**Product:** three-pole fuse switch disconnector, 400 A, worked by hand

**Who needs it**
- Panel builders and utilities need one unit that protects a three-phase feeder with NH fuses and also switches and isolates it.
- Fitters work it standing before a live indoor cabinet, up to 40 °C.

**Ratings (IEC 60947-3)**
- 400 A; AC-23B at 400 V, AC-21B at 690 V
- Terminals at most 70 K above the air
- With fuses: 100 kA at 400 V, 50 kA at 690 V
- Impulse 12 kV: at least 14 mm through air
- 800 mechanical operations

**Must fit**
- Size 2 fuse links, IEC 60269-2: 150 ± 2.5 mm long, blades 6 x 25 mm, body up to 75 x 60 x 61 mm, grip lugs 62 mm apart inside; fuse contacts 80 to 83 mm apart
- Cable lugs for M10, up to 240 mm², tightened to 20 Nm
- Upright mounting plate, earthed: two columns of three M10 bolts, 130 mm apart, 25 mm pitch

**Limits**
- 240 mm wide, 330 mm high, 140 mm deep when shut
- 5.5 kg with fuses, so that one fitter can hold it in place

**In use**
- At most 350 N by hand to open or close
- Stays open by itself, with a visible gap at both ends of every fuse
- The opening pull, carried on to the end of travel, breaks and unhooks nothing
- Fuses changed without tools, away from live contacts
- When shut: IP20 from the front, fuse ratings readable, voltage testable at both ends of each fuse

**Business**
- 20,000 a year
- Factory cost at most 45 euros without fuses

# The design

**What the hand and the fuses ask for**

Each blade needs firm contact pressure. I set about 180 N per jaw, an estimate to be confirmed by the temperature test. With greased jaws at a friction of 0.3, a blade drags 2 × 180 × 0.3 = 108 N, and six blades drag 648 N. The brief allows the hand 350 N. This gap settles the layout.

**Layout: the fuses are the switch blades**

1. **The fuses move.** The alternative is fixed fuses with a knife switch in series. That adds two 30 mm jaws and a 14 mm gap per pole, 74 mm in all. My base is 256 mm high without them, so the base alone would fill the 330 mm before it had a handle. It would also add heat at more joints. I let the fuse blades do the switching.

2. **They swing in a hinged cover.** Drawn straight out, they need the full 648 N. With the pivot 121 mm below the fuse centres and the handle bar 272 mm above the pivot, the hand pulls 648 × 121 / 272 = 288 N.

3. **The pivot is at the bottom.** The upper blades leave their jaws after about 7 degrees, the lower ones after about 24. The arc is therefore drawn at the upper contacts, and three arc chutes do the work of six.

4. **Pole pitch is 65 mm.** The widest fuse body is 60 mm. A 3.6 mm phase wall with 0.7 mm on each side fills the rest. With side walls and hinge arms the base is 210 mm wide.

**The current path**

5. **One copper strip per contact.** Jaws and tail are one piece of 4 mm copper. The 30 mm tail has 120 mm², so 400 A gives 3.3 A/mm². The jaws bend at two necks, each 15 x 4 mm, which together keep that section. The contacts stand 83 mm apart.

6. **Steel does the pressing.** Copper under constant stress relaxes when warm. A 2 mm spring steel strip bears on both jaws, each leg bent 2.7 mm further than it sits. At an estimated 63 N/mm that is 170 N at the nose, within 6 % of the aim. At the screw hole, 170 × 36.5 / (13.4 × 2² / 6) gives 695 MPa, where hardened spring steel breaks at 1200 MPa or more. The peak at the hole's edge is higher, so the spring's life is to be tested over the 800 operations. The spring is open at the blade, so no closed steel loop surrounds the current.

7. **No plastic in the cable clamp.** Lug and tail are squeezed between bolt and nut. The M10 x 25 bolt fills the nut with lugs up to 8.4 mm thick. Ribs and a stirrup in the base are there to hold the tail against the 20 Nm and the cable's pull.

8. **Screws from behind.** An M6 screw runs into each contact's foot. Its head lies deep in a boss, 14.4 mm from the mounting plate. A disc spring follows the creep of the plastic.

**Breaking the arc**

9. Each chute holds eight 1 mm steel plates at 2.8 mm pitch, stacked along the blade's way out. Their 9 mm slots leave 1.5 mm on each side of the blade. The chute's back is shut except for slots near the deck, which lead gas toward the top end, low behind the hand. That back is rounded to R15, because a square corner would hit the sloping wall under the handle.

**A cover that comes off in one place only**

10. The pivots are 7 mm across with flats 4.5 mm apart, and the hooks have 5.1 mm mouths. The mouths pass the flats only within about 5 degrees of the 50 degree stop, and gate ribs in the base block the arms until the stop is reached. The cover then lifts 44 mm straight up, square to the opening pull, and the fuses are changed away from the switch.

11. I take 300 N as the pull carried on into the stop. In its worst direction, square to the line from the pivot to the handle, it acts 277 mm from the pivot. The stop faces lie about 28.5 mm from it, so they take 300 × 277 / 28.5 = 2.9 kN, shared by two arms; 350 N would make it 3.4 kN. Hence arms 19.5 mm deep, a rib across each elbow, an R20 heel and a thickened root.

12. Each fuse hangs by its grip lugs in two keyholes. Two springy fingers give way by 0.7 mm each: 1.5 × 0.7 × 2.4 / 16² is 1 % strain.

**Keeping fingers out**

13. Two shields cover the contacts and terminals. Blades pass through 8 mm slots, too narrow for a 12 mm finger. The cover's barriers overlap the phase walls by 11 mm over the fuse bay.

**Making 20,000 a year**

- **Base, cover, shields, nut holders, chutes:** injection moulded in flame-retardant PA6-GF30. It insulates and still flexes enough for hooks and fuse clips. A brittle thermoset would need screws and steel clips, which the 45 euros does not favour. Moulding asks for 0.5 degree draft, even walls and cored pedestals. Slides form the base's side vents and the cover's arms.
- **Window:** injection moulded in clear PC.
- **Contacts:** stamped in a progressive die, tapped and silver-plated. Milling 120,000 a year from bar would waste copper and time. Bends have a 3.5 mm inside radius.
- **Jaw springs:** blanked, bent on a multi-slide and coated. The knees are bent last.
- **Splitter plates:** blanked in one stroke, tumbled and zinc-plated.
- **Bought:** M6 screws, washers and disc springs; M10 bolts, nuts and washers. Fuses are sold separately.

**Order of assembly**

1. Set the nut holders on the base's keys and drop in the nuts.
2. Spread each spring in a jig and slide it on its contact.
3. Slide each tail through its stirrup from the fuse bay. Drive the M6 screw from behind to 1.2 Nm.
4. Fit the terminal bolts and grease the jaws.
5. Snap on both shields. Load the plates into the chutes and snap these on.
6. Snap the window into the cover and slide in fuses for the test.
7. Lower the open cover on its pivots. Test force, resistance and insulation.

**Check against the brief**

- **Size:** met; 210 x 291 x 120 mm of 240 x 330 x 140.
- **Mass:** met; 4.9 kg with fuses, of 5.5.
- **Fuses, plate pattern:** met. The contacts' 83 mm is within 80 to 83, and a body of 75 x 60 mm has 79 x 61.4 mm of room. The fixing holes are 12.5 mm wide, in columns 130 mm apart at 25 mm pitch.
- **M10 lugs:** met up to 8.4 mm thick; a thicker 240 mm² lug needs a longer bolt. The ribs' strength at 20 Nm is to be worked out and tested.
- **14 mm through air:** met when shut; 14.4 mm at the contact screws, 15 mm between springs of neighbouring poles, 16 mm from the fuses' end plates to the earthed heads of the fixing bolts on plain washers. Missed for part of the swing: the fuses' end plates, 57 mm wide at 65 mm pitch, rise past the phase walls while still live and face each other across 8 mm. The pole pitch must grow to 60 + 14 + 1 for play = 75 mm, with the fixing holes left in place; the base becomes 230 mm wide and somewhat heavier, and shields, cover and window have to be worked out anew round it. The 12 kV test is still to be done.
- **Hand force:** 288 N to open by the sum above; closing may take more where the blades spread the jaws. Both are to be tested. Dry jaws at a friction of 0.5 would need 480 N, so the grease must be renewed.
- **Stays open:** met; the cover's weight holds it on the stop, with the fuse centres 121 × sin 50° = 93 mm in front of the pivot.
- **Visible gap:** met at the upper contacts, with over 90 mm; to be tested at the lower ones. The gap there is about 15 mm, but the blades end only about 3 mm in front of the shield, so most of it must be seen through the blade slots.
- **Pull into the stop:** strength missed at the hand's full 350 N; unhooking missed for a steep pull. I estimate up to 97 MPa of tension at 300 N, hence 97 × 350 / 300 = 113 MPa at 350 N, where the plastic breaks at about 110. Even at 300 N the elbows may take a set. They must be thickened until they spring back; by how much is to be worked out. A pull 30 degrees or more above level can lift the cover off: a shortfall. A catch must hold the cover on its pivots until a thumb frees it, at the price of another part.
- **Tool-free fuse change:** met; the cover lifts off by hand, and each fuse slides 8.5 mm to leave its keyholes.
- **Switching duty, short circuit, 70 K in air of up to 40 °C, 800 operations:** to be tested. There is no snap action, so the hand sets the speed.
- **IP20 when shut:** to be tested with the finger. With the cover off, a 12 mm ball stops only about 0.3 mm short of the jaws, so I claim no rating then. An insulating plate that hooks on the base must cover the bay while fuses are changed.
- **Ratings readable:** to be tested with the labels of the fuses in use; the opening in the clip floor shows 32 x 16 mm of each.
- **Voltage test:** to be tested with a probe. In a round hole like the upper one, the lower lug's edge would lie on the axis, so only half the probe tip would meet it, and it would miss a fuse whose lugs stand further apart, within their 2.5 mm tolerance. The lower holes are therefore slots, centred on the lug: 2 × 2.5 + 3 for the tip = 8 mm long and 3 mm wide.
- **Cost:** not costed; parts and assembly must be priced against the 45 euros before release. One-piece contacts, three chutes and snap hooks serve it.

Other trade-offs: if one fuse seizes while the other places are empty, its clip may crack and leave a live fuse in the jaws; the clip must hold one fuse against the hand's full 350 N, which the lever raises to 350 × 272 / 66 = 1.44 kN if only the lower blade sticks, 66 mm above the pivot. The contact screws can be reached only with the switch off its plate. To connect a cable, the fitter must first lever off the shield over its terminal. The cover has a sealing slot but the base has no lug for it, so the switch cannot be sealed.

**Before release**

1. Work out and draw the five changes asked for above: the wider pitch first, then elbows that spring back, the catch on the pivots with its thumb release, the plate over the bay with its hooks, and a clip that holds 1.44 kN. The model that follows has none of them.
2. Test the changed parts. All five hold up the release, as each guards the fitter from a shock or a falling cover.
3. Price the parts and assembly, with these changes, against the 45 euros.

design.py (build123d, millimetres) builds the pieces and their assembly, and ends with product, the parts list, where each made piece names the folder of its shop programs. Its other words: bodies: what moves as one, the first standing still; joins: how the copies of a body hold; joints: a tree, each at 0 in the pose drawn; holds_by: the pair that keeps a setting, or hand, or load; lifts_off: kept on by its weight, or free to be pulled out; flexible: thin and springy; stops: copies that meet at the end of a range; order: each copy with the way it comes from, and how far; show: about six seconds of the product at work; stands: false if it is held, hung or bolted down; mounted: what a wall, door or bench holds; yearly: how many are made in a year; spec: the ratings, loads, sizes and flows of such a product; tools: tool points with their payload. Part 1 of 2:

FILE: design.py
"""Three-pole NH2 fuse switch disconnector, 400 A, 690 V, for a mounting plate."""

from functools import cache
from math import asin, atan2, cos, hypot, radians, sin, tan

from build123d import *


# Pieces are drawn with the switch shut and lying on its back: x across the poles, y from the middle
# of the contacts toward the handle, z from the back to the front. A pair of sizes is (from, to).
DRAFT, WALL, PLAY, INSIDE_R = 0.5, 2.5, 0.3, 1
SLOPE = tan(radians(DRAFT))
PITCH = 65
POLES, ENDS = (-PITCH, 0, PITCH), (-1, 1)

# Fuse link, IEC 60269-2 size 2: bought, so only its outside is drawn
BLADE_T, BLADE_TIP, BLADE_Z = 6, 75, (42, 67)
FUSE_W, FUSE_H, FUSE_R, FUSE_MID = 58, 61, 7, 57.5  # as high as the standard allows
LUG_Y, LUG_Z, LUG_W, LUG_NECK = (31, 33.5), (90, 100), 20, 6
LUG_SCATTER = 2.5  # the standard's tolerance on the lugs' spacing
FUSE_Y = -1  # the fuses hang just below the middle, as their upper ends swing out further
FUSE_SCREWS, FUSE_SCREW_D, INDICATOR_AT, INDICATOR_D = (42, 44), 7, (12, 62), 9

# Base
HALF_W, BASE_Y, RIM = 105, (-131, 125), 80
FLOOR, SIDE_IN = 3, 100.6  # back and sides are thin enough to mould without voids
PHASE_X, PHASE_Y, PHASE_TOP = (30.7, 34.3), (-52, 64), 100
PHASE_FOOT_X = (30, 35)
GROOVE_Z, GROOVE_W, GROOVE_X, VENT_L, VENT_W = range(32, 73, 10), 2, 103.7, 58, 3
PAD_L, PAD_W, PAD_H, FIXING_D, FIXING_STEP = 73, 23, 1.5, 12.5, 25
STUD_X, STUD_Y, STUD_D = (36, 83), (-121, 114), 7
EDGE_SLOT, EDGE_SLOT_AT = (30, 6.5), (90, 21)
MID_SLOT, SMALL_SLOT, SMALL_SLOT_AT = (14, 64), (5, 14), (14.5, 25)
FIELDS = ((0, -45, 133, 7), (-81, 0, 6, 56))  # sunk fields on the back: x, y, width, length
PEDESTAL_Y, PEDESTAL_TOP = (49, 94.3), 20.5
POCKET_Y, POCKET_STEP, POCKET_STEP_W = (51.5, 92), 88.5, 41
CEILING = PEDESTAL_TOP - WALL
SCREW_Y, BOSS_D, BOSS_BORE, BOSS_WEB = 63.5, 20.5, 14.5, 4
SPRING_SEAT, SPRING_SEAT_D = 21, 16  # raised, so that the spring's foot is free to bow
KEEPER_Y, KEEPER_W, KEEPER_TOP, BUTTRESS_X = (76, 91), 3.5, 26.5, 23.5  # ribs that take the terminal's 20 Nm
STIRRUP_END, STIRRUP_TOP = 84, 31  # holds the tail down against the cable
KEY_TOP = 9  # ribs inside the nut holders
CHANNEL_X, CHANNEL_WALL, CHANNEL_RIB_Y, CHANNEL_RIB_TOP = (89, SIDE_IN), 86.3, (-84, -80), 5
BRIDGE_END, BRIDGE_UNDER = -88, 76

# Hinge: the pivots have two flats and each arm swings under a gate, so that the cover comes off only at its
# open stop and only straight upward, square to the pull that opens it
PIVOT_Y, PIVOT_Z, PIVOT_D, PIVOT_FLATS, HUB_BORE = -122, 58, 7, 4.5, 7.3
OPEN = 50
ARM_X, ARM_R, ARM_WEB, ARM_FLANGE, HUB_R = (90.5, 99.6), (49, 68.5), 4.5, 4, 8.5
STOP_Y, ELBOW_R, THROAT_L = -99, 7, 6  # spoke, its stop face and the hook's mouth
HUB_SHOULDER, HEEL_R = (7, 16), 20  # the shoulder, from the pivot, backs the hook's front lip
BRACE_AT, BRACE_L, BRACE_LEAN = (45, 9), 22, 55  # a rib across the arm's channel at the elbow, from the pivot
SPOKE_BACK, GATE_T = BRIDGE_UNDER - (ARM_R[1] - ARM_R[0]), 4
GATE_Y = PIVOT_Y + ARM_R[1] + PLAY - SPOKE_BACK * SLOPE
ARM_BEVEL, SLOT_BEVEL = 1.5, 2  # lead the arms into their slots
KNOBS, KNOB_D = [(64, 11), (65, -1)], 5  # in the arm's channel, from the pivot

# Contact, its spring and the terminal
COPPER, COPPER_R, TAIL_W, TAIL_END = 4, 3.5, 30, 120
TERMINAL_Y, TERMINAL_HOLE = 105, 11  # bar end 30 for an M10 cable lug
JAW_Y = (41.5, 71)  # NH2 base, IEC 60269-2: clips 80 +3 apart
JAW_GAP = BLADE_T - 0.06  # sized on a blade and drawn so; without it, their spring shuts the jaws to 4.8
JAW_KNEE, JAW_LEAN, JAW_TOP, FLARE, FLARE_L = 15.5, 55, 41.5, 30, 6.5
NECK_W, NECK_TOP = TAIL_W / 2, 31  # the jaws give at two necks, which together have the tail's section
SPRING_PRELOAD = 2.7  # each leg is bent this much further than it sits
SPRING_T, SPRING_R, SPRING_Y, SPRING_HALF, SPRING_NOSE, SPRING_TIP = 2, 8, (53.5, 73.5), 24, 35.5, 8
CONTACT_Z = SPRING_SEAT + SPRING_T
KEEPER_X = (TAIL_W + KEEPER_W) / 2 + PLAY
HOLDER_Y, HOLDER_W, MID_HOLDER_W, HOLDER_WALL, HOLDER_TAB = (94.6, 123), 42, 59, 2, (10, 2)
HOLLOW_Y = (HOLDER_Y[0] + HOLDER_WALL, HOLDER_Y[1] - HOLDER_WALL)
FOOT_D, FOOT_BORE, NOTCH_W = 18.5, 13, 20
BOLT_D, BOLT_L, BOLT_HEAD, HEX_AF, NUT_H = 10, 25, 6.4, 16, 8.4
WASHER, LOCK_WASHER = (10.5, 20, 2), (10.2, 18.1, 2.2)  # bore, outside, thickness
SCREW_D, SCREW_PITCH, SCREW_L, SCREW_HEAD, SCREW_HOLE = 6, 1, 12, (10.5, 3.3), 6.6  # runs in the contact's thread
SCREW_WASHER, BOSS_FLOOR = (6.4, 12, 1.6), SPRING_SEAT - WALL

# Disc spring, DIN 2093 A 12.5, drawn unloaded: the screw's 1.2 Nm presses it flat, and it follows the plastic's creep
DISC_SPRING_OD = 12.5  # outside
DISC_SPRING_ID = 6.2  # inside
DISC_SPRING_T = 0.7  # thickness
DISC_SPRING_L0 = 1  # height, unloaded
DISC_SPRING_H0 = 0.3  # height of the cone, travel to flat

# Snap hooks: the shields' barbs have a ramp, so that a screwdriver in a pry notch lifts them out
HOOK_T, HOOK_W, BARB, BARB_RAMP, HOOK_TIP, HOOK_OFFSET, CATCH_Z = 2, 12, 1.5, 1, 3, 2, 58
CATCHES = [(30.3, -80, -1), (34.7, -62, 1), (30.3, 80, -1), (100.2, 70, -1)]  # on the base's walls: x, y, facing

# Shields and arc chutes
DECK_Z, DECK_START, LIP_Z, PRY_NOTCH = (77.2, 79.7), 50, 66.5, (3, 5)
HOOD_Y, HOOD_TOP, HOOD_HALF, HOOD_EAVES = 39.5, 16, 24.5, 52  # the longest NH2 body, 75, swings in between the hoods
HOOD_BROW, HOOD_LIP, JAW_ROOM_HALF, JAW_ROOM_TOP = 10, 1.2, 11, 72  # the hood's front is thinner before the jaws
HOOD_VENT_X, HOOD_VENT_Z = (12.5, 15.5), (46, 68)
BLADE_SLOT, BLADE_SLOT_Z, BLADE_SLOT_END = 8, 38, 84
FIN_SLOT_X, TIE_X, TIE_Y = (34, 40.3), (15, 58), 117.3  # a second rib ties the deck together round each fin's slot
SKIRT_X, SKIRT_Z = 89.7, 44  # walls between the hinge arms and the lower contacts
CHUTE_Y, CHUTE_HALF, CHUTE_H, CHUTE_L, CHUTE_R, CHUTE_STEP, CHUTE_FLANGE = 54, 20, 25, 53, 15, 34, 4
CHUTE_BORE, POST_X, POST_W, CLASP_TOP, CLASP_EYE = 15.7, 15, 8, 5, (6.5, 21)
CHUTE_VENTS, CHUTE_VENT_W, CHUTE_VENT_TOP = range(-12, 13, 4), 2.2, 12
PLATE_W, PLATE_L, PLATE_T, PLATE_NOTCH, PLATE_SLOT, PLATE_MOUTH = 34, 31.5, 1, 25, BLADE_SLOT + 1, 16
PLATES, PLATE_FIRST, PLATE_PITCH, PLATE_GROOVE = 8, 2.2, 2.8, 1.6  # the grooves' draft closes them on the plates' far ends

# Cover and window
COVER_DRAFT, COVER_SIDE, EDGE_R, BAR_R, CORNER_R = 1, 3.1, 3, 2, 15
COVER_PLAN = [(79, -91), (104.5, -76), (104.5, 142), (78, 160)]
CROWN_Z, CROWN_X, CROWN_R, SHOULDER, ARCH_Y, ARCH_R = 115.5, 79, 30, 20, 60, 2100
BAR_PLAN, PAST_BAR = [(77, 140), (104.5, 118), *COVER_PLAN[2:]], 200
BAR_Z, BAR_X, BAR_RIB_Y, BAR_RIB_X = (106, 118.5), 75, (149, 150.5), (0, 15, 30)
GRIP_HALF, GRIP_Y, GRIP_LAND, GRIP_R, CROSS_WALL_Y = 50, 127.5, 6, 4, (124.5, 127)
TUBE_AT, TUBE_D, TUBE_BORE, PEG_AT, PEG_D = (86.5, 135), 8.5, 5, (96.5, 70), 4.5
TAB_X, TAB_Y, TAB_T, TAB_END, TAB_EYE = (95.5, 99.5), (24, 33), 3, 68, 3
RIM_NOTCH_Y, RIM_NOTCH = (-35, 24), 1.5
RECESS_X, RECESS_Y, RECESS_Z = 93.5, (-78, -55), (83, 101)
ROOT_Y, ROOT_R = RECESS_Y[1] + WALL, 6  # the arm's back runs into the recess's end wall, and that is rounded into the side
SEAL_SLOT = [(82, 57), (96, 57), (96, 67), (93, 67), (93, 60), (82, 60)]
BARRIER_X, FIN_Y, FIN_END, FIN_R, FIN_RAKE, FIN_RIB = (35.4, 38.6), (47.5, 115.5), 23, 14, 5, (74, 52)
SEAT_Z, BAND_Y, BAND_Z, TROUGH_HALF, TROUGH_Y = 110, 20, 104, 12.2, 44
SLIDE, FINGER_ROOT, FINGER_W, FINGER_SLIT, NIB, NIB_LAND, NIB_RAMP = 8.5, 19, 2.4, 1.2, 0.7, 1, 40  # fuse clips
CLIP_Z, TROUGH_Z = LUG_Z[0] - 0.2, FUSE_MID + FUSE_H / 2 + 0.2 + WALL  # the floor is sunk to CLIP_Z under the lugs' heads
WINDOW_PLAN, WINDOW_R, WINDOW_TOP = [(64, -54), (83, -41), (83, 41), (64, 54)], 8, 118
WINDOW_HOOK_Y, WINDOW_CATCH_Z, WINDOW_BARB = 18, 97, 1.1
LENS, PROBE_Y, PROBE_D, PROBE_DISH, PROBE_GUIDE, RELIEF = (37, 16), 32, 3, 14, 7, 0.8

CUT, COMMON, APART = Mode.SUBTRACT, Mode.INTERSECT, Mode.PRIVATE
ON_END = (Align.CENTER, Align.CENTER, Align.MIN)


def about(middle, half):
    return middle - half, middle + half


def at_end(end, span):
    return end * span[0], end * span[1]


def both_sides(points):
    return [*points, *[(-x, y) for x, y in reversed(points)]]


def outline(points, radius=0, grow=0):
    """A polygon with rounded corners, made larger all round by grow."""
    with BuildSketch() as shape:
        Polygon(*points, align=None)
        if grow:
            offset(amount=grow, kind=Kind.INTERSECTION)
        if radius:
            fillet(shape.vertices(), radius + grow)
    return shape.sketch


def drafted(sketch, z, mode=Mode.ADD, taper=DRAFT):
    """Extrudes a sketch from z[0], where it has its size, to z[1], narrowing by the draft."""
    solid = extrude(sketch, abs(z[1] - z[0]), taper=taper, mode=APART)
    return add(Pos(Z=z[0]) * (solid if z[1] > z[0] else solid.mirror(Plane.XY)), mode=mode)


def block(x, y, z, mode=Mode.ADD, taper=DRAFT, radius=0):
    (x0, x1), (y0, y1) = sorted(x), sorted(y)
    return drafted(outline([(x0, y0), (x1, y0), (x1, y1), (x0, y1)], radius), z, mode, taper)


def post(at, d, z, mode=Mode.ADD):
    with BuildSketch() as disc:
        with Locations(at):
            Circle(d / 2)
    return drafted(disc.sketch, z, mode)


def hook(length, barb=BARB, ramp=0):
    """A snap arm along z, whose barb points to +x and catches at its length."""
    crest = length + ramp
    tip = crest + HOOK_TIP
    with BuildPart() as arm:
        with BuildSketch(Plane.XZ):
            Polygon((-HOOK_T, 0), (0, 0), (length * SLOPE, length), (barb, crest), (barb - 0.1, crest + 0.5),
                    (0, tip), (2 * tip * SLOPE - HOOK_T, tip), align=None)
        extrude(amount=HOOK_W, both=True)
        block(about(0, 2 * HOOK_T), about(0, HOOK_W / 2), (0, tip), COMMON)
    return arm.part


def hook_window(length):
    """The room under a barb, through which the mould forms it."""
    with BuildPart() as room:
        block((0, max(3, length / 8)), about(0, HOOK_W / 2), (0, length))
    return room.part


def hook_pair(x, y, z, facing):
    """Place and length of a left and a right hook from z[0] to z[1]; facing is 1 outward, -1 inward."""
    return [(Plane((side * x, y, z[0]), x_dir=(side * facing, 0, 0), z_dir=(0, 0, z[1] - z[0])).location, abs(z[1] - z[0]))
            for side in ENDS]


def add_hooks(hooks, ramp=0):
    add([place * hook_window(length + ramp) for place, length in hooks], mode=CUT)
    add([place * hook(length, ramp=ramp) for place, length in hooks])


def mirror_half():
    split(bisect_by=Plane.YZ)
    mirror(about=Plane.YZ)


BASE_HOOKS = [h for x, y, facing in CATCHES for h in hook_pair(x, y, (CEILING, CATCH_Z), facing)]
SHIELD_HOOKS = {end: [h for x, y, facing in CATCHES if y * end > 0
                      for h in hook_pair(x + facing * HOOK_OFFSET, y, (DECK_Z[1], CATCH_Z), -facing)] for end in ENDS}
CHUTE_HOOKS = [(Pos(X=x) * place, length) for x in POLES for place, length in
               hook_pair(CHUTE_HALF + 0.5, CHUTE_Y + CHUTE_FLANGE + PLAY + HOOK_W / 2, (DECK_Z[0], DECK_Z[1] + CHUTE_H + PLAY), -1)]
WINDOW_HOOKS = [h for end in ENDS for h in hook_pair(WINDOW_PLAN[1][0], end * WINDOW_HOOK_Y, (SEAT_Z, WINDOW_CATCH_Z - PLAY), 1)]


def pivot_window():
    """The opening in the bridge of a hinge channel, through which the mould forms the pivot."""
    with BuildPart() as room:
        block(CHANNEL_X, about(PIVOT_Y, PIVOT_D / 2 + 1.5), (RIM, PIVOT_Z))
    return room.part


def tail_way():
    """The passage of a contact's tail through its stirrup, which widens toward the end of the base."""
    with BuildPart() as room:
        with BuildSketch(Plane((0, KEEPER_Y[0] - 1, CONTACT_Z + COPPER / 2), x_dir=(1, 0, 0), z_dir=(0, 1, 0))):
            Rectangle(TAIL_W + 2 * PLAY, COPPER + PLAY)
        extrude(amount=TAIL_END, taper=-DRAFT)
    return room.part


@cache
def station_ribs():
    """Stirrup and keepers round a contact's tail, two keys for its nut holder, and a rib that backs its hood."""
    half, hood_back = KEEPER_X + KEEPER_W / 2, HOOD_Y + WALL + PLAY
    with BuildPart() as ribs:
        block(about(0, half), KEEPER_Y, (PEDESTAL_TOP, KEEPER_TOP))
        block(about(0, half), (KEEPER_Y[0], STIRRUP_END), (PEDESTAL_TOP, STIRRUP_TOP))
        block(about(0, BUTTRESS_X), (KEEPER_Y[1] - KEEPER_W, KEEPER_Y[1]), (PEDESTAL_TOP, KEEPER_TOP))
        add(tail_way(), mode=CUT)
        for side in ENDS:
            block(about(side * KEEPER_X, WALL / 2), (HOLLOW_Y[0] + PLAY, HOLLOW_Y[1] - PLAY), (FLOOR, KEY_TOP))
        block(about(0, HOOD_TOP), (hood_back, hood_back + 2), (FLOOR, 2 * FLOOR))
    return ribs.part


def make_base():
    with BuildPart() as base:
        # back plate, fixing pads and studs
        with BuildSketch() as pad:
            with Locations((PITCH, 0)):
                SlotOverall(PAD_L, PAD_W, rotation=90)
        extrude(amount=-PAD_H)
        block(about(0, HALF_W), BASE_Y, (0, FLOOR))
        for x in STUD_X:
            for y in STUD_Y:
                post((x, y), STUD_D, (0, -PAD_H))
        with BuildSketch():
            Rectangle(*MID_SLOT)
            with Locations((PITCH, 0)), GridLocations(0, FIXING_STEP, 1, 3):
                Circle(FIXING_D / 2)
            with GridLocations(2 * EDGE_SLOT_AT[0], 2 * EDGE_SLOT_AT[1], 2, 2):
                SlotOverall(*EDGE_SLOT, rotation=90)
            with GridLocations(2 * SMALL_SLOT_AT[0], 2 * SMALL_SLOT_AT[1], 2, 2):
                RectangleRounded(*SMALL_SLOT, 1.5)
            with GridLocations(PITCH, 2 * (TERMINAL_Y + NOTCH_W), 3, 2):
                SlotCenterToCenter(2 * NOTCH_W, NOTCH_W, rotation=90)
        extrude(amount=FLOOR, both=True, mode=CUT)
        block(CHANNEL_X, (BASE_Y[0], -POCKET_Y[0]), (0, FLOOR), CUT, taper=0)

        # side wall, and the phase wall in three steps
        block((SIDE_IN, HALF_W), BASE_Y, (0, RIM))
        block(PHASE_X, BASE_Y, (0, LIP_Z - PLAY))
        block(PHASE_X, (BASE_Y[0] + FLOOR, TIE_Y + PLAY), (0, DECK_Z[0]))
        block(PHASE_X, PHASE_Y, (0, PHASE_TOP))

        # hinge channel: its bridge stops the open cover, and its gate keeps the arm down until then
        block((CHANNEL_WALL, HALF_W), (BASE_Y[0], BRIDGE_END), (0, RIM))
        block(CHANNEL_X, (BASE_Y[0] - 1, BRIDGE_END + 1), (0, BRIDGE_UNDER), CUT)
        block((CHANNEL_X[0] - 1, CHANNEL_X[1] + 1), CHANNEL_RIB_Y, (0, CHANNEL_RIB_TOP))
        block((ARM_X[0], SIDE_IN + 1), (GATE_Y, GATE_Y + GATE_T), (0, SPOKE_BACK - PLAY))
        add(pivot_window(), mode=CUT)
        with BuildSketch(Plane.YZ.offset(CHANNEL_X[0])):
            with Locations((PIVOT_Y, PIVOT_Z)):
                Circle(PIVOT_D / 2)
                Rectangle(2 * PIVOT_D, PIVOT_FLATS, mode=COMMON)
        extrude(amount=CHANNEL_X[1] - CHANNEL_X[0])

        # pedestals of the contacts, cored from behind round the screw bosses
        for end, edge, reach, pocket_reach in zip(ENDS, BASE_Y, (CHANNEL_X[0], SIDE_IN + 1), (CHANNEL_WALL - PLAY, SIDE_IN)):
            block(about(0, reach), at_end(end, PEDESTAL_Y), (0, PEDESTAL_TOP))
            block(about(0, PHASE_X[0]), at_end(end, POCKET_Y), (0, CEILING), CUT, radius=INSIDE_R)
            block((PHASE_X[1], pocket_reach), at_end(end, POCKET_Y), (0, CEILING), CUT, radius=INSIDE_R)
            block(PHASE_FOOT_X, (end * (HOLDER_Y[1] - WALL), edge), (0, CONTACT_Z))
            block((PHASE_X[1], PITCH - HOLDER_W / 2 - PLAY), at_end(end, (HOLDER_Y[1] - WALL, HOLDER_Y[1])), (0, CONTACT_Z))
            for x in POLES[1:]:
                block(about(x, POCKET_STEP_W / 2), at_end(end, (POCKET_STEP, POCKET_Y[1] + 1)), (CEILING, 0))
                block(about(x, POCKET_STEP_W / 2 - WALL), at_end(end, (POCKET_STEP + WALL, HOLDER_Y[0])), (PEDESTAL_TOP, FLOOR), CUT)
                block(about(x, WALL / 2), at_end(end, (SCREW_Y, POCKET_STEP + 1)), (CEILING, FLOOR))
                block(about(x, BOSS_WEB / 2), at_end(end, (POCKET_Y[0] - 1, SCREW_Y)), (CEILING, FLOOR))
                post((x, end * SCREW_Y), BOSS_D, (CEILING, FLOOR))
                post((x, end * SCREW_Y), SPRING_SEAT_D, (PEDESTAL_TOP, SPRING_SEAT))
                post((x, end * SCREW_Y), BOSS_BORE, (FLOOR, BOSS_FLOOR), CUT)
                post((x, end * SCREW_Y), SCREW_HOLE, (BOSS_FLOOR, SPRING_SEAT), CUT)
                add(Pos(X=x) * Rot(Z=90 - 90 * end) * station_ribs())

        # grooves and vents in the side
        with BuildSketch(Plane.YZ.offset(GROOVE_X)):
            with Locations([(0, z) for z in GROOVE_Z]):
                Rectangle(-2 * BASE_Y[0], GROOVE_W)
        extrude(amount=WALL, mode=CUT)
        with BuildSketch() as vents:
            with Locations([(0, z) for z in GROOVE_Z]):
                SlotOverall(VENT_L, VENT_W)
        add(Plane.YZ.location * drafted(vents.sketch, (HALF_W, SIDE_IN), APART, 1), mode=CUT)
        mirror_half()
        add_hooks(BASE_HOOKS)
        for x, y, width, length in FIELDS:
            block(about(x, width / 2), about(y, length / 2), (0, 0.4), CUT)
    return base.part


def make_nut_holder(width=HOLDER_W):
    """Traps the terminal nut; the contact's tail keeps it on the base's keys, and its closed foot insulates the bolt's tip."""
    centre, nut_seat = (0, TERMINAL_Y), CONTACT_Z - NUT_H - 0.2
    with BuildPart() as holder:
        block(about(0, width / 2), HOLDER_Y, (FLOOR, CONTACT_Z))
        block(about(0, width / 2 - HOLDER_WALL), HOLLOW_Y, (FLOOR, CONTACT_Z - WALL), CUT, radius=INSIDE_R)
        with BuildSketch() as collar:
            with Locations(centre):
                RegularPolygon(HEX_AF / 2 + 2, 6, major_radius=False)
        drafted(collar.sketch, (CONTACT_Z - WALL, nut_seat - 2))
        post(centre, FOOT_D, (nut_seat - 2, 0))
        with BuildSketch() as trap:
            with Locations(centre):
                RegularPolygon(HEX_AF / 2 + 0.2, 6, major_radius=False)
        drafted(trap.sketch, (CONTACT_Z, nut_seat), CUT)
        post(centre, FOOT_BORE, (nut_seat, WALL), CUT)
        for side in ENDS:
            block(about(side * KEEPER_X, KEEPER_W / 2), (HOLDER_Y[0] + 1, HOLDER_Y[1] - 1), (CONTACT_Z, KEEPER_TOP))
    return holder.part


def make_middle_nut_holder():
    with BuildPart() as holder:
        add(make_nut_holder(MID_HOLDER_W))
        block(about(0, HOLDER_TAB[0] / 2), (HOLDER_Y[1] - 1, HOLDER_Y[1] + HOLDER_TAB[1]), (FLOOR, CONTACT_Z))
    return holder.part


def jaw_line():
    """Corners of the middle line of one jaw, from the foot to the flared tip."""
    foot, grip = TAIL_W / 2 + COPPER_R + COPPER / 2, (JAW_GAP + COPPER) / 2
    return [(foot, COPPER / 2), (foot, JAW_KNEE), (grip, JAW_KNEE + (foot - grip) / tan(radians(JAW_LEAN))), (grip, JAW_TOP),
            (grip + FLARE_L * sin(radians(FLARE)), JAW_TOP + FLARE_L * cos(radians(FLARE)))]


def spring_line():
    """Corners of the middle line of one leg, whose square nose bears on the jaw."""
    nose = JAW_GAP / 2 + COPPER + SPRING_T + SPRING_R - (SPRING_R + SPRING_T / 2) * 2 ** 0.5
    return [(SPRING_HALF, -SPRING_T / 2), (SPRING_HALF, SPRING_NOSE + nose - SPRING_HALF), (nose, SPRING_NOSE),
            (nose + SPRING_TIP, SPRING_NOSE + SPRING_TIP)]


def lyre(line, thickness, radius, y):
    """A strip bent to a U with two like legs."""
    with BuildPart() as strip:
        with BuildSketch(Plane.XZ.offset(-y[1])):
            with BuildLine():
                FilletPolyline(*both_sides(line[::-1]), radius=radius + thickness / 2)
            trace(line_width=thickness)
        extrude(amount=y[1] - y[0])
    return strip.part


def make_contact():
    with BuildPart() as contact:
        add(lyre(jaw_line(), COPPER, COPPER_R, JAW_Y))
        block(about(0, PITCH / 2), (JAW_Y[0], JAW_Y[1] - NECK_W), (0, NECK_TOP), CUT, taper=0)
        block(about(0, TAIL_W / 2), (JAW_Y[1], TAIL_END), (0, COPPER), taper=0)
        with Locations((0, TERMINAL_Y)):
            Hole(TERMINAL_HOLE / 2)
        with Locations((0, SCREW_Y, COPPER)):
            Hole(SCREW_D / 2, COPPER)
    return contact.part


def make_jaw_spring():
    with BuildPart() as spring:
        add(lyre(spring_line(), SPRING_T, SPRING_R, SPRING_Y))
        with Locations((0, SCREW_Y)):
            Hole(SCREW_HOLE / 2)
    return spring.part


def hood_section(inset):
    half = [(HOOD_HALF, 0), (HOOD_HALF - 0.5, HOOD_EAVES), (HOOD_TOP, DECK_Z[1])]
    with BuildSketch() as section:
        add(outline(both_sides(half), grow=-inset))
        fillet(section.vertices().group_by(Axis.Y)[-1], 2 * WALL - inset)
    return section.sketch


@cache
def shield_form(end, inset):
    """Three hoods, an apron and the deck as a solid body, or, with an inset, the room behind them."""
    across = about(0, HALF_W + inset)
    with BuildPart() as form:
        with BuildSketch(Plane.XZ), GridLocations(PITCH, 0, 3, 1):
            add(hood_section(inset))
        extrude(amount=DECK_START + 2 * WALL, dir=(0, end, 0))
        block(across, at_end(end, (HOOD_Y + inset, BLADE_SLOT_END)), (FLOOR, RIM), COMMON)
        with BuildSketch(Plane.YZ), Locations((end * (HOOD_Y + inset), DECK_Z[1])):
            Polygon((0, -HOOD_BROW), (WALL, 0), (-WALL, 0), align=None)
        extrude(amount=HALF_W, both=True, mode=CUT)
        block(across, at_end(end, (DECK_START + inset, WALL - BASE_Y[0] + inset)), (FLOOR, DECK_Z[1] - inset))
    return form.part


def shield_edge(end):
    return abs(BASE_Y[end > 0]) - RIM * SLOPE


def deck_slots(end):
    """Slots for the three blades, and two pry notches."""
    with BuildPart() as slots:
        for x in POLES:
            block(about(x, BLADE_SLOT / 2), at_end(end, (HOOD_Y - 1, BLADE_SLOT_END)), (DECK_Z[1], BLADE_SLOT_Z))
        for x in POLES[::2]:
            block(about(x, PRY_NOTCH[0] / 2), about(end * shield_edge(end), PRY_NOTCH[1]), (DECK_Z[1], DECK_Z[1] - PRY_NOTCH[1]))
    return slots.solids()


def hood_vents(end):
    with BuildPart() as vents:
        for x in POLES:
            for side in ENDS:
                block([x + side * edge for edge in HOOD_VENT_X], HOOD_VENT_Z, at_end(-end, (HOOD_Y - WALL, HOOD_Y + 2 * WALL)))
    return (Plane.XZ.location * vents.part).solids()


def shield(end):
    """Walls three contacts off from the fuse bay; the hoods stand on the base's floor and the apron on its pedestal."""
    edge, across = shield_edge(end), about(0, HALF_W)
    with BuildPart() as plate:
        add(shield_form(end, 0))
        add(shield_form(end, WALL), mode=CUT)
        block(across, at_end(end, about(edge, WALL)), (DECK_Z[1], LIP_Z))
        block(about(0, SIDE_IN + PLAY), at_end(end, (0, edge)), (DECK_Z[1], 0), COMMON)
        block(across, at_end(end, (PEDESTAL_Y[0] - PLAY, edge)), (0, PEDESTAL_TOP), CUT)
        add([*deck_slots(end), *hood_vents(end)], mode=CUT)
        for x in POLES:
            block(about(x, JAW_ROOM_HALF), at_end(end, (HOOD_Y + HOOD_LIP, DECK_START)), (FLOOR, JAW_ROOM_TOP), CUT)
        for side in ENDS:
            block(at_end(side, (PHASE_X[0] - PLAY, PHASE_X[1] + PLAY)), (-DECK_START - 2 * WALL, PHASE_Y[1] + PLAY), (0, RIM), CUT)
        add_hooks(SHIELD_HOOKS[end], BARB_RAMP)
    return plate.part


def arm_slots():
    """The slots of both hinge arms, with a bevel that centres the cover as it is hooked on."""
    with BuildPart() as room:
        with BuildSketch(Plane.XZ.offset(DECK_START - 1)):
            Polygon((SKIRT_X + 2 * PLAY, PEDESTAL_TOP - WALL), (HALF_W, PEDESTAL_TOP - WALL), (HALF_W, DECK_Z[1]), (SKIRT_X - SLOT_BEVEL, DECK_Z[1]),
                    (SKIRT_X, DECK_Z[1] - SLOT_BEVEL), align=None)
        extrude(amount=WALL - BRIDGE_END - DECK_START)
        mirror(about=Plane.YZ)
    return room.solids()


def make_lower_shield():
    with BuildPart() as lower:
        add(shield(-1))
        for side in ENDS:
            block(at_end(side, (SKIRT_X - WALL, SKIRT_X + 1)), (BRIDGE_END - 1, -DECK_START - 1), (DECK_Z[1], SKIRT_Z))
            block(at_end(side, (CHANNEL_WALL, HALF_W)), (BASE_Y[0], BRIDGE_END), (SKIRT_Z, RIM), CUT)
        add(arm_slots(), mode=CUT)
    return lower.part


def chute_post():
    """Stands before the mouth of an arc chute and shuts its plates in."""
    with BuildPart() as pillar:
        with BuildSketch(Plane.XZ):
            Trapezoid(POST_W, CHUTE_H - WALL, 84, align=(Align.CENTER, Align.MIN))
        extrude(amount=WALL)
        block(about(0, POST_W), (-WALL, -0.1), (0, CHUTE_H), COMMON)
    return pillar.part


def clasp(length):
    """A chute's snap hook, which tapers like an A."""
    with BuildPart() as arm:
        with BuildSketch(Plane.YZ):
            Polygon(*both_sides([(HOOK_W / 2, 0), (CLASP_TOP / 2, length + HOOK_TIP)]), align=None)
        extrude(amount=2 * HOOK_T, both=True)
        add(hook(length), mode=COMMON)
    return arm.part


def clasp_eye():
    """The opening in a clasp, which the mould forms through the deck."""
    with BuildPart() as room:
        with BuildSketch(Plane.YZ):
            Polygon(*both_sides([(CLASP_EYE[0] / 2, 0), (0.6, CLASP_EYE[1])]), align=None)
        extrude(amount=WALL, both=True)
    return room.part


def make_upper_shield():
    with BuildPart() as upper:
        add(shield(1))
        for side in ENDS:
            block(at_end(side, FIN_SLOT_X), (HOOD_Y, TIE_Y), (PEDESTAL_TOP, RIM), CUT, radius=WALL)
            block(at_end(side, (PHASE_X[0], BARRIER_X[1])), (HOOD_Y, PHASE_Y[1] + PLAY), (0, RIM), CUT)
            block(at_end(side, TIE_X), (TIE_Y, TIE_Y + WALL), (DECK_Z[1], LIP_Z))
            add([Pos(x + side * POST_X, CHUTE_Y, DECK_Z[1]) * chute_post() for x in POLES])
        add([place * hook_window(length) for place, length in CHUTE_HOOKS], mode=CUT)
        add([place * clasp(length) for place, length in CHUTE_HOOKS])
        add([place * clasp_eye() for place, _ in CHUTE_HOOKS], mode=CUT)
    return upper.part


def plate_heights():
    return [PLATE_FIRST + k * PLATE_PITCH for k in range(PLATES)]


def chute_room():
    """The inside of an arc chute, with the grooves of its plates and the blade's slot."""
    with BuildPart() as room:
        block(about(0, CHUTE_BORE), (-1, CHUTE_H - 2), (0, CHUTE_L - WALL))
        fillet(room.edges().group_by(Axis.Z)[-1].sort_by(Axis.Y)[-1], CHUTE_R - WALL)
        block(about(0, BLADE_SLOT / 2), (0, CHUTE_H + 1), (0, PLATE_NOTCH))
        for y in plate_heights():
            block(about(0, PLATE_W / 2 + PLAY), about(y, PLATE_GROOVE / 2), (0, PLATE_L + PLAY))
    return room.part


def make_arc_chute():
    """Drawn standing on its mouth; its shut, rounded back turns the gas away from the hand, out through slots along the deck."""
    with BuildPart() as chute:
        block(about(0, CHUTE_HALF - 2), (0, CHUTE_H), (0, CHUTE_L))
        fillet(chute.edges().group_by(Axis.Z)[-1].sort_by(Axis.Y)[-1], CHUTE_R)
        block(about(0, CHUTE_HALF), (0, CHUTE_H), (0, CHUTE_STEP))
        block(about(0, CHUTE_HALF + 2), (0, CHUTE_H), (0, CHUTE_FLANGE))
        add(chute_room(), mode=CUT)
        for x in CHUTE_VENTS:
            block(about(x, CHUTE_VENT_W / 2), (WALL, CHUTE_VENT_TOP), (CHUTE_L, CHUTE_L - 2 * WALL), CUT)
    return chute.part


def plate_outline():
    return both_sides([(PLATE_SLOT / 4, PLATE_NOTCH), (PLATE_SLOT / 2, PLATE_NOTCH - 3), (PLATE_SLOT / 2, PLATE_NOTCH / 3),
                       (PLATE_MOUTH / 2, 0), (PLATE_W / 2, 0), (PLATE_W / 2, PLATE_L)])


def make_splitter_plate():
    with BuildPart() as plate:
        extrude(outline(plate_outline(), PLATE_T), PLATE_T)
    return plate.part


def roof(top, flat):
    """Section of the cover's front: level in the middle, with a shoulder at each side."""
    reach = HALF_W + 5
    with BuildSketch() as section:
        Polygon(*both_sides([(reach, RIM / 2), (reach, top - (reach - flat) * tan(radians(SHOULDER))), (flat, top)]), align=None)
        fillet(section.vertices().group_by(Axis.Y)[-1], CROWN_R)
    return section.sketch


def finger_room(top=BAR_Z[0]):
    """The room behind the handle bar."""
    with BuildPart() as room:
        block(about(0, GRIP_HALF), (BAR_PLAN[0][1], PAST_BAR), (RIM, top), taper=COVER_DRAFT)
    return room.part


def hand_opening(inset):
    """The opening under the handle bar, with a scoop at 45 degrees."""
    foot, land, low, high = GRIP_Y - inset, RIM + GRIP_LAND - inset / 2, RIM - 1, BAR_Z[1] + 2 * GRIP_R
    with BuildPart() as room:
        with BuildSketch(Plane.YZ) as scoop:
            Polygon((foot, low), (PAST_BAR, low), (PAST_BAR, high), (foot - high + land, high), (foot - 0.1, land), align=None)
            fillet(scoop.vertices().sort_by(Axis.Y)[2], 2 * GRIP_R - inset)
        extrude(amount=HALF_W, both=True)
        block(about(0, GRIP_HALF + 1 + inset), (0, PAST_BAR), (high, low), COMMON, COVER_DRAFT)
        fillet([e for e in room.edges() if abs(e.center().X) > 1 and e.center().Y < GRIP_Y and low + 1 < e.center().Z < high - 1],
               GRIP_R + inset)
    return room.part


def front_edges(part):
    return [e for e in part.edges() if e.bounding_box().min.Z > RIM + 1]


@cache
def cover_form(inset):
    """The solid body of the cover, or, with an inset, the room inside it."""
    side, height = inset and COVER_SIDE, (RIM, BAR_Z[1] + 1)
    arch = Axis((0, ARCH_Y, CROWN_Z - ARCH_R), (1, 0, 0))
    with BuildPart() as bar:
        with BuildSketch() as bar_plan:
            add(outline(both_sides(BAR_PLAN), grow=-side))
            for x, y in both_sides(BAR_PLAN):
                radius = CORNER_R if (abs(x), y) in COVER_PLAN else EDGE_R + 1
                fillet(bar_plan.vertices().sort_by_distance((x, y, 0))[0], radius - side)
        drafted(bar_plan.sketch, height, taper=COVER_DRAFT)
        extrude(Plane.XZ * roof(BAR_Z[1] - inset, BAR_X - inset / 4), -PAST_BAR, mode=COMMON)
        if inset:
            add(hand_opening(inset) - finger_room(height[1]), mode=CUT)
        else:
            fillet(front_edges(bar), BAR_R)
        add(finger_room(), mode=CUT)
    with BuildPart() as form:
        revolve((Plane.XZ.offset(-ARCH_Y) * roof(CROWN_Z - inset, CROWN_X - inset / 4)).rotate(arch, -10).faces(), arch, 20)
        drafted(outline(both_sides(COVER_PLAN), CORNER_R, -side), height, COMMON, COVER_DRAFT)
        if not inset:
            fillet(front_edges(form), EDGE_R)
        add(hand_opening(inset), mode=CUT)
        add(bar.part)
        # window seat, and the troughs whose floors hold the fuses' lugs
        drafted(outline(both_sides(WINDOW_PLAN), WINDOW_R, PLAY + inset), (height[1], SEAT_Z - inset), CUT)
        block(about(0, PITCH), about(0, BAND_Y + inset), (SEAT_Z, BAND_Z - inset), CUT)
        for x in POLES:
            block(about(x, TROUGH_HALF + inset), about(0, TROUGH_Y + inset), (SEAT_Z, TROUGH_Z - inset), CUT, radius=INSIDE_R + inset)
    return form.part


def between_arms():
    with BuildPart() as room:
        block(about(0, ARM_X[0] + RIM * SLOPE), (2 * PIVOT_Y, 0), (0, CROWN_Z))
    return room.part


def hub_tangent(point, side, radius=HUB_R):
    """Where a line from the point touches the hub, or another circle round the pivot."""
    rise = atan2(point[1], point[0]) - side * asin(radius / hypot(*point))
    return -side * radius * sin(rise), side * radius * cos(rise)


def hinge_arm():
    """An arc round the pivot and a cranked spoke to the hook. With the cover open, the spoke stands upright between
    bridge and gate and the mouth looks down."""
    along, up, heel = STOP_Y - PIVOT_Y, BRIDGE_UNDER - PIVOT_Z, SPOKE_BACK - PIVOT_Z
    reach, throat = 2 * ARM_R[1], PIVOT_FLATS / 2 + PLAY
    front, back = hub_tangent(HUB_SHOULDER, 1), hub_tangent((along, heel), -1)
    sector = [front, back, (along, heel), (reach, heel), (front[0], reach)]
    crook = [front, HUB_SHOULDER, (along, up), (reach, up), (-reach, reach)]
    mouth = both_sides([(throat, 0), (throat, THROAT_L), (throat + HUB_R, THROAT_L + HUB_R)])

    def side_view(inset):
        top = RIM + PLAY - inset / 4 - PIVOT_Z
        root = (ROOT_Y - PIVOT_Y - inset, top)
        with BuildSketch() as view:
            Circle(ARM_R[1] - inset)
            Polygon((0, 0), hub_tangent(root, -1, ARM_R[1] - inset), root, (0, top), align=None)
            add(Rot(Z=-OPEN) * outline(sector, grow=-inset), mode=COMMON)
            add(Circle(ARM_R[0] + inset, mode=APART) & Rot(Z=-OPEN) * outline(crook, grow=inset), mode=CUT)
            with Locations((0, top)):
                Rectangle(4 * ARM_R[1], ARM_R[1], align=(Align.CENTER, Align.MIN), mode=CUT)
            fillet([v for v in view.vertices() if abs(hypot(v.X, v.Y) - ARM_R[0] - inset) < 1 and v.Y < 0], ELBOW_R + inset)
            if inset:
                fillet(view.vertices().sort_by(Axis.Y)[0], inset)
                Circle(HUB_R, mode=CUT)
                with Locations(KNOBS):
                    Circle(KNOB_D / 2, mode=CUT)
                with Locations(Rot(Z=-OPEN) * Pos(*BRACE_AT)):
                    Rectangle(BRACE_L, WALL, rotation=-BRACE_LEAN, mode=CUT)
            else:
                fillet(view.vertices().sort_by_distance(Vector(along, heel).rotate(Axis.Z, -OPEN))[0], HEEL_R)
                Circle(HUB_R)
        return view.sketch

    with BuildPart() as arm:
        drafted(side_view(0), ARM_X)
        chamfer(arm.edges().group_by(Axis.Z)[-1].sort_by(Axis.Y)[:-1], ARM_BEVEL)
        drafted(side_view(ARM_FLANGE), (ARM_X[1], ARM_X[0] + ARM_WEB), CUT)
        Cylinder(HUB_BORE / 2, HALF_W, align=ON_END, mode=CUT)
        drafted(Rot(Z=90 - OPEN) * outline(mouth), ARM_X[::-1], CUT)
    return Pos(0, PIVOT_Y, PIVOT_Z) * Plane.YZ.location * arm.part - between_arms()


def corner_recess():
    """Cores out the root of a hinge arm from the side."""
    with BuildPart() as room:
        block(RECESS_Y, RECESS_Z, (HALF_W + 5, RECESS_X))
    return Plane.YZ.location * room.part


def fuse_clip():
    """Two keyholes for NH2 grip lugs. The lower lug floats; the upper one's neck sits between a tongue and two springy nibs."""
    neck, mouth, ramp = LUG_NECK / 2 + 0.2, LUG_Y[0] + SLIDE, LUG_Y[1] + PLAY
    crest = LUG_NECK / 2 - NIB
    land = ramp + (neck - crest) / tan(radians(NIB_RAMP))
    with BuildSketch() as clip:
        with Locations((0, -FUSE_Y)):
            SlotOverall(LENS[0] - 5, LENS[1], rotation=90)
        for end, scatter in zip(ENDS, (LUG_SCATTER, 0)):
            with Locations((0, SLIDE + end * sum(LUG_Y) / 2)):
                Rectangle(LUG_W + 1, LUG_Y[1] - LUG_Y[0] + 1.5 + 2 * scatter)
        with Locations((0, -LUG_Y[1] - LUG_SCATTER - 1)):
            Rectangle(2 * neck, SLIDE + 1, align=(Align.CENTER, Align.MIN))
        Polygon(*both_sides([(neck, FINGER_ROOT), (neck, ramp), (crest, land), (crest, land + NIB_LAND), (neck, mouth)]), align=None)
        with Locations((0, FINGER_ROOT)):
            Rectangle(2 * (neck - FINGER_SLIT), LUG_Y[0] - 0.1 - FINGER_ROOT, align=(Align.CENTER, Align.MIN), mode=CUT)
        with Locations([(side * (neck + FINGER_W + FINGER_SLIT / 2), FINGER_ROOT) for side in ENDS]):
            Rectangle(FINGER_SLIT, mouth - FINGER_ROOT, align=(Align.CENTER, Align.MIN))
    return clip.sketch


def make_cover():
    down, nook = (BAR_Z[1], RIM), (TAB_X[1], RECESS_Y[1] + COVER_SIDE)
    with BuildPart() as ribs:
        block((GRIP_HALF - 1, HALF_W), CROSS_WALL_Y, down)
        block(BARRIER_X, (BASE_Y[0], GRIP_Y), (down[0], LUG_Z[0] - 1))
        block(BARRIER_X, (BASE_Y[0], -TROUGH_Y), down)
        block(BARRIER_X, (FIN_Y[0] - 1, GRIP_Y), down)
        with BuildSketch() as root:  # the side is thicker where the arm bends it
            Polygon((ARM_X[0] - 1, BASE_Y[0]), (HALF_W, BASE_Y[0]), (HALF_W, 0), (nook[0], 0), nook, (ARM_X[0] - 1, nook[1]), align=None)
            fillet(root.vertices().sort_by_distance(nook)[0], ROOT_R)
        drafted(root.sketch, down)
        add(between_arms() & block((ARM_X[0] - 2, HALF_W), (BASE_Y[0], 0), (0, CROWN_Z), APART), mode=CUT)
        block((PEG_AT[0], HALF_W), about(PEG_AT[1], 1.2), down)
        post(PEG_AT, PEG_D, down)
        post(TUBE_AT, TUBE_D, down)
        post(TUBE_AT, TUBE_BORE, down[::-1], CUT)
        block(TAB_X, TAB_Y, down)
        block((TAB_X[0] + 1, HALF_W), about(sum(TAB_Y) / 2, 1.2), down)
        block(about(0, GRIP_HALF + 1), BAR_RIB_Y, BAR_Z[::-1])
        for x in BAR_RIB_X:
            block(about(x, 0.8), (BAR_PLAN[0][1], PAST_BAR), BAR_Z[::-1])
        block(about(WINDOW_PLAN[1][0] + 0.2 + WALL / 2, WALL / 2), about(0, WINDOW_HOOK_Y + HOOK_W), (SEAT_Z, WINDOW_CATCH_Z))
        add(cover_form(WALL), mode=COMMON)
    with BuildPart() as fin:  # parts the arcs of two poles
        with BuildSketch(Plane.YZ) as blade:
            Polygon((FIN_Y[0], RIM), (FIN_Y[0] + FIN_RAKE, FIN_END), (FIN_Y[1] - FIN_RAKE, FIN_END), (FIN_Y[1], RIM), align=None)
            fillet(blade.vertices().group_by(Axis.Y)[0], FIN_R)
        extrude(amount=HALF_W)
        block(BARRIER_X, (0, GRIP_Y), (down[0], 0), COMMON)
    with BuildPart() as cover:
        add(cover_form(0))
        add(cover_form(WALL), mode=CUT)
        block((TAB_X[1], HALF_W + 1), RIM_NOTCH_Y, (RIM, RIM + RIM_NOTCH), CUT)
        add([ribs.part, fin.part, hinge_arm()])
        block((sum(BARRIER_X) / 2, BARRIER_X[1] + 0.7), about(FIN_RIB[0], 1.2), (CROWN_Z - 1, FIN_RIB[1]))
        block(about(sum(TAB_X) / 2, TAB_T / 2), (TAB_Y[0] + 0.5, TAB_Y[1] - 0.5), (RIM, TAB_END))
        with Locations(Location((sum(TAB_X) / 2, sum(TAB_Y) / 2, (RIM + TAB_END) / 2), (0, 90, 0))):
            Cylinder(TAB_EYE / 2, 2 * WALL, mode=CUT)
        add(corner_recess(), mode=CUT)
        with BuildSketch(Plane.XY.offset(TROUGH_Z - WALL)):
            with Locations([(x, FUSE_Y) for x in POLES[1:]]):
                add(fuse_clip())
        extrude(amount=WALL, mode=CUT)
        for x in POLES[1:]:
            for track in ((LUG_Y[0] - 0.5, LUG_Y[0] + SLIDE), (-LUG_Y[1] - LUG_SCATTER - 0.5, SLIDE - LUG_Y[1])):
                block(about(x, LUG_W / 2 + 0.5), [FUSE_Y + y for y in track], (TROUGH_Z, CLIP_Z), CUT)
        for end in ENDS:
            block((WINDOW_PLAN[1][0] - HOOK_T - 1, WINDOW_PLAN[1][0] + 0.4), about(end * WINDOW_HOOK_Y, HOOK_W / 2 + PLAY),
                  (CROWN_Z, SEAT_Z - WALL), CUT)
        mirror_half()
        drafted(outline(SEAL_SLOT), (CROWN_Z, BAR_Z[0] - 2), CUT)
    return cover.part


def make_window():
    under = WINDOW_TOP - WALL
    with BuildPart() as window:
        drafted(outline(both_sides(WINDOW_PLAN), WINDOW_R), (SEAT_Z, WINDOW_TOP), taper=COVER_DRAFT)
        fillet(window.edges().group_by(Axis.Z)[-1], 2)
        drafted(outline(both_sides(WINDOW_PLAN), WINDOW_R, -HOOK_T), (SEAT_Z, under), CUT, COVER_DRAFT)
        with BuildSketch(Plane.XY.offset(WINDOW_TOP)):
            with GridLocations(PITCH, 0, 3, 1):
                SlotOverall(*LENS, rotation=90)
            with GridLocations(PITCH, 2 * PROBE_Y, 3, 2):
                Circle(PROBE_DISH / 2)
                Rectangle(PROBE_DISH, PROBE_DISH / 2, align=(Align.CENTER, Align.MAX))
        extrude(amount=-RELIEF, mode=CUT)
        low_lug, reach = FUSE_Y - sum(LUG_Y) / 2, LUG_SCATTER + PROBE_D / 2
        for x in POLES:  # a voltage probe reaches each grip lug, the floating lower one through a slot
            post((x, PROBE_Y), PROBE_GUIDE, (under, SEAT_Z))
            post((x, PROBE_Y), PROBE_D, (SEAT_Z, WINDOW_TOP), CUT)
            block(about(x, PROBE_GUIDE / 2), about(low_lug, reach + (PROBE_GUIDE - PROBE_D) / 2), (under, SEAT_Z))
            block(about(x, PROBE_D / 2), about(low_lug, reach), (SEAT_Z, WINDOW_TOP), CUT)
        add([place * hook(length, WINDOW_BARB) for place, length in WINDOW_HOOKS])
    return window.part


def make_fuse_body():
    with BuildPart() as body:
        with BuildSketch(Plane.XZ):
            with Locations((0, FUSE_MID)):
                RectangleRounded(FUSE_W, FUSE_H, FUSE_R)
        extrude(amount=LUG_Y[0], both=True)
    return body.part


def make_fuse_end():
    """End plate with its grip lug, blade and four screws."""
    with BuildPart() as cap:
        block(about(0, BLADE_T / 2), (LUG_Y[1], BLADE_TIP), BLADE_Z, taper=0)
        chamfer(cap.edges().filter_by(Axis.Y), 1.5)
        with BuildSketch(Plane.XZ.offset(-LUG_Y[1])):
            with Locations((0, FUSE_MID)):
                RectangleRounded(FUSE_W - 1, FUSE_H - 1, FUSE_R)
                Rectangle(LUG_NECK, LUG_Z[0] - FUSE_MID, align=(Align.CENTER, Align.MIN))
            with Locations((0, sum(LUG_Z) / 2)):
                RectangleRounded(LUG_W, LUG_Z[1] - LUG_Z[0], 1)
        extrude(amount=LUG_Y[1] - LUG_Y[0])
        with Locations(Location((0, LUG_Y[1], FUSE_MID), (-90, 0, 0))), GridLocations(*FUSE_SCREWS, 2, 2):
            add(pan_head(FUSE_SCREW_D, 2))
    return cap.part


def make_fuse_indicator():
    with BuildPart() as flag:
        with BuildSketch(Plane.XZ.offset(LUG_Y[1])):
            with Locations(INDICATOR_AT):
                Circle(INDICATOR_D / 2)
        extrude(amount=1)
    return flag.part


def pan_head(d, height):
    with BuildPart() as head:
        Cylinder(d / 2, height, align=ON_END)
        fillet(head.edges().sort_by(Axis.Z)[-1], height / 2)
        with Locations((0, 0, height)), PolarLocations(0, 2, angular_range=180):
            Box(d / 2, d / 9, height, mode=CUT)
    return head.part


def make_contact_screw():
    with BuildPart() as screw:
        Cylinder(SCREW_HEAD[0] / 2, SCREW_HEAD[1], align=ON_END)
        fillet(screw.edges().sort_by(Axis.Z)[-1], SCREW_HEAD[1] - 0.5)
        with BuildSketch(Plane.XY.offset(SCREW_HEAD[1])):
            RegularPolygon(SCREW_D / 3, 6, major_radius=False)
        extrude(amount=-SCREW_D / 3, mode=CUT)
        Cylinder(SCREW_D / 2, SCREW_L, rotation=(180, 0, 0), align=ON_END)
    return screw.part


def hexagon(flats, height):
    with BuildPart() as head:
        Cylinder(0.58 * flats, height, align=ON_END)
        chamfer(head.edges().filter_by(GeomType.CIRCLE), 0.075 * flats)
        with BuildSketch():
            RegularPolygon(flats / 2, 6, major_radius=False)
        extrude(amount=height, mode=COMMON)
    return head.part


def make_terminal_bolt():
    with BuildPart() as bolt:
        add(hexagon(HEX_AF, BOLT_HEAD))
        Cylinder(BOLT_D / 2, BOLT_L, rotation=(180, 0, 0), align=ON_END)
    return bolt.part


def make_nut(thread, flats, height):
    with BuildPart() as nut:
        add(hexagon(flats, height))
        Hole(thread / 2)
    return nut.part


def make_washer(bore, outside, thickness):
    with BuildPart() as washer:
        Cylinder(outside / 2, thickness, align=ON_END)
        Hole(bore / 2)
    return washer.part


def make_disc_spring_disc():
    with BuildPart() as disc:
        with BuildSketch(Plane.XZ):  # the cone's section; T is measured upright, so that L0 = H0 + T
            Polygon((DISC_SPRING_OD / 2, 0), (DISC_SPRING_OD / 2, DISC_SPRING_T), (DISC_SPRING_ID / 2, DISC_SPRING_L0),
                    (DISC_SPRING_ID / 2, DISC_SPRING_H0), align=None)
            fillet(vertices(), 0.12 * DISC_SPRING_T)
        revolve(axis=Axis.Z)
    return disc.part


def make_lock_washer():
    with BuildPart() as washer:
        add(make_washer(*LOCK_WASHER))
        Box(LOCK_WASHER[1], 0.5, LOCK_WASHER[1], rotation=(30, 0, 0), align=(Align.MIN, Align.CENTER, Align.CENTER), mode=CUT)
    return washer.part


MIDDLE_HEIGHT = 141
FIXED = Plane((0, 0, MIDDLE_HEIGHT), x_dir=(-1, 0, 0), z_dir=(0, 1, 0)).location
SWUNG = FIXED * Pos(0, PIVOT_Y, PIVOT_Z) * Rot(X=OPEN) * Pos(0, -PIVOT_Y, -PIVOT_Z)
HUNG = SWUNG * Pos(Y=FUSE_Y)
STATIONS = [Pos(X=x) * Rot(Z=90 - 90 * end) for end in ENDS for x in POLES]
CHUTES = [FIXED * Plane((x, CHUTE_Y, DECK_Z[1]), x_dir=(-1, 0, 0), z_dir=(0, 1, 0)).location for x in POLES]
TAIL_TOP = CONTACT_Z + COPPER
DISC_SEAT = BOSS_FLOOR - SCREW_WASHER[2]


def at_contacts(piece, y, z, flip=0):
    return [FIXED * station * Location((0, y, z), (flip, 0, 0)) * piece for station in STATIONS]

if __name__ == "__main__":
    holder, middle_holder, chute, plate = make_nut_holder(), make_middle_nut_holder(), make_arc_chute(), make_splitter_plate()
    fuse_body, fuse_end, indicator = make_fuse_body(), make_fuse_end(), make_fuse_indicator()
    assembly = Compound(children=[
        FIXED * make_base(),  # Base-1
        *[FIXED * station * holder for station in STATIONS if station.position.X],  # Nut holder
        *[FIXED * station * middle_holder for station in STATIONS[1::3]],  # Middle nut holder
        *at_contacts(make_contact(), 0, CONTACT_Z),  # Contact
        *at_contacts(make_jaw_spring(), 0, CONTACT_Z),  # Jaw spring
        *at_contacts(make_washer(*SCREW_WASHER), SCREW_Y, BOSS_FLOOR, 180),  # Screw washer
        *at_contacts(make_disc_spring_disc(), SCREW_Y, DISC_SEAT, 180),  # Disc spring
        *at_contacts(make_contact_screw(), SCREW_Y, DISC_SEAT - DISC_SPRING_T, 180),  # Contact screw
        *at_contacts(make_nut(BOLT_D, HEX_AF, NUT_H), TERMINAL_Y, CONTACT_Z - NUT_H),  # Terminal nut
        *at_contacts(make_washer(*WASHER), TERMINAL_Y, TAIL_TOP),  # Terminal washer
        *at_contacts(make_lock_washer(), TERMINAL_Y, TAIL_TOP + WASHER[2]),  # Lock washer
        *at_contacts(make_terminal_bolt(), TERMINAL_Y, TAIL_TOP + WASHER[2] + LOCK_WASHER[2]),  # Terminal bolt
        FIXED * make_lower_shield(),  # Lower shield-1
        FIXED * make_upper_shield(),  # Upper shield-1
        *[place * chute for place in CHUTES],  # Arc chute
        *[place * Location((0, y + PLATE_T / 2, 0), (90, 0, 0)) * plate for place in CHUTES for y in plate_heights()],  # Splitter plate
        SWUNG * make_cover(),  # Cover-1
        SWUNG * make_window(),  # Window-1
        *[HUNG * Pos(X=x) * fuse_body for x in POLES],  # Fuse body
        *[HUNG * station * fuse_end for station in STATIONS],  # Fuse end
        *[HUNG * Pos(X=x) * indicator for x in POLES],  # Fuse indicator
    ])


def copies(name, last, first=1):
    return [f"{name}-{k}" for k in range(first, last + 1)]
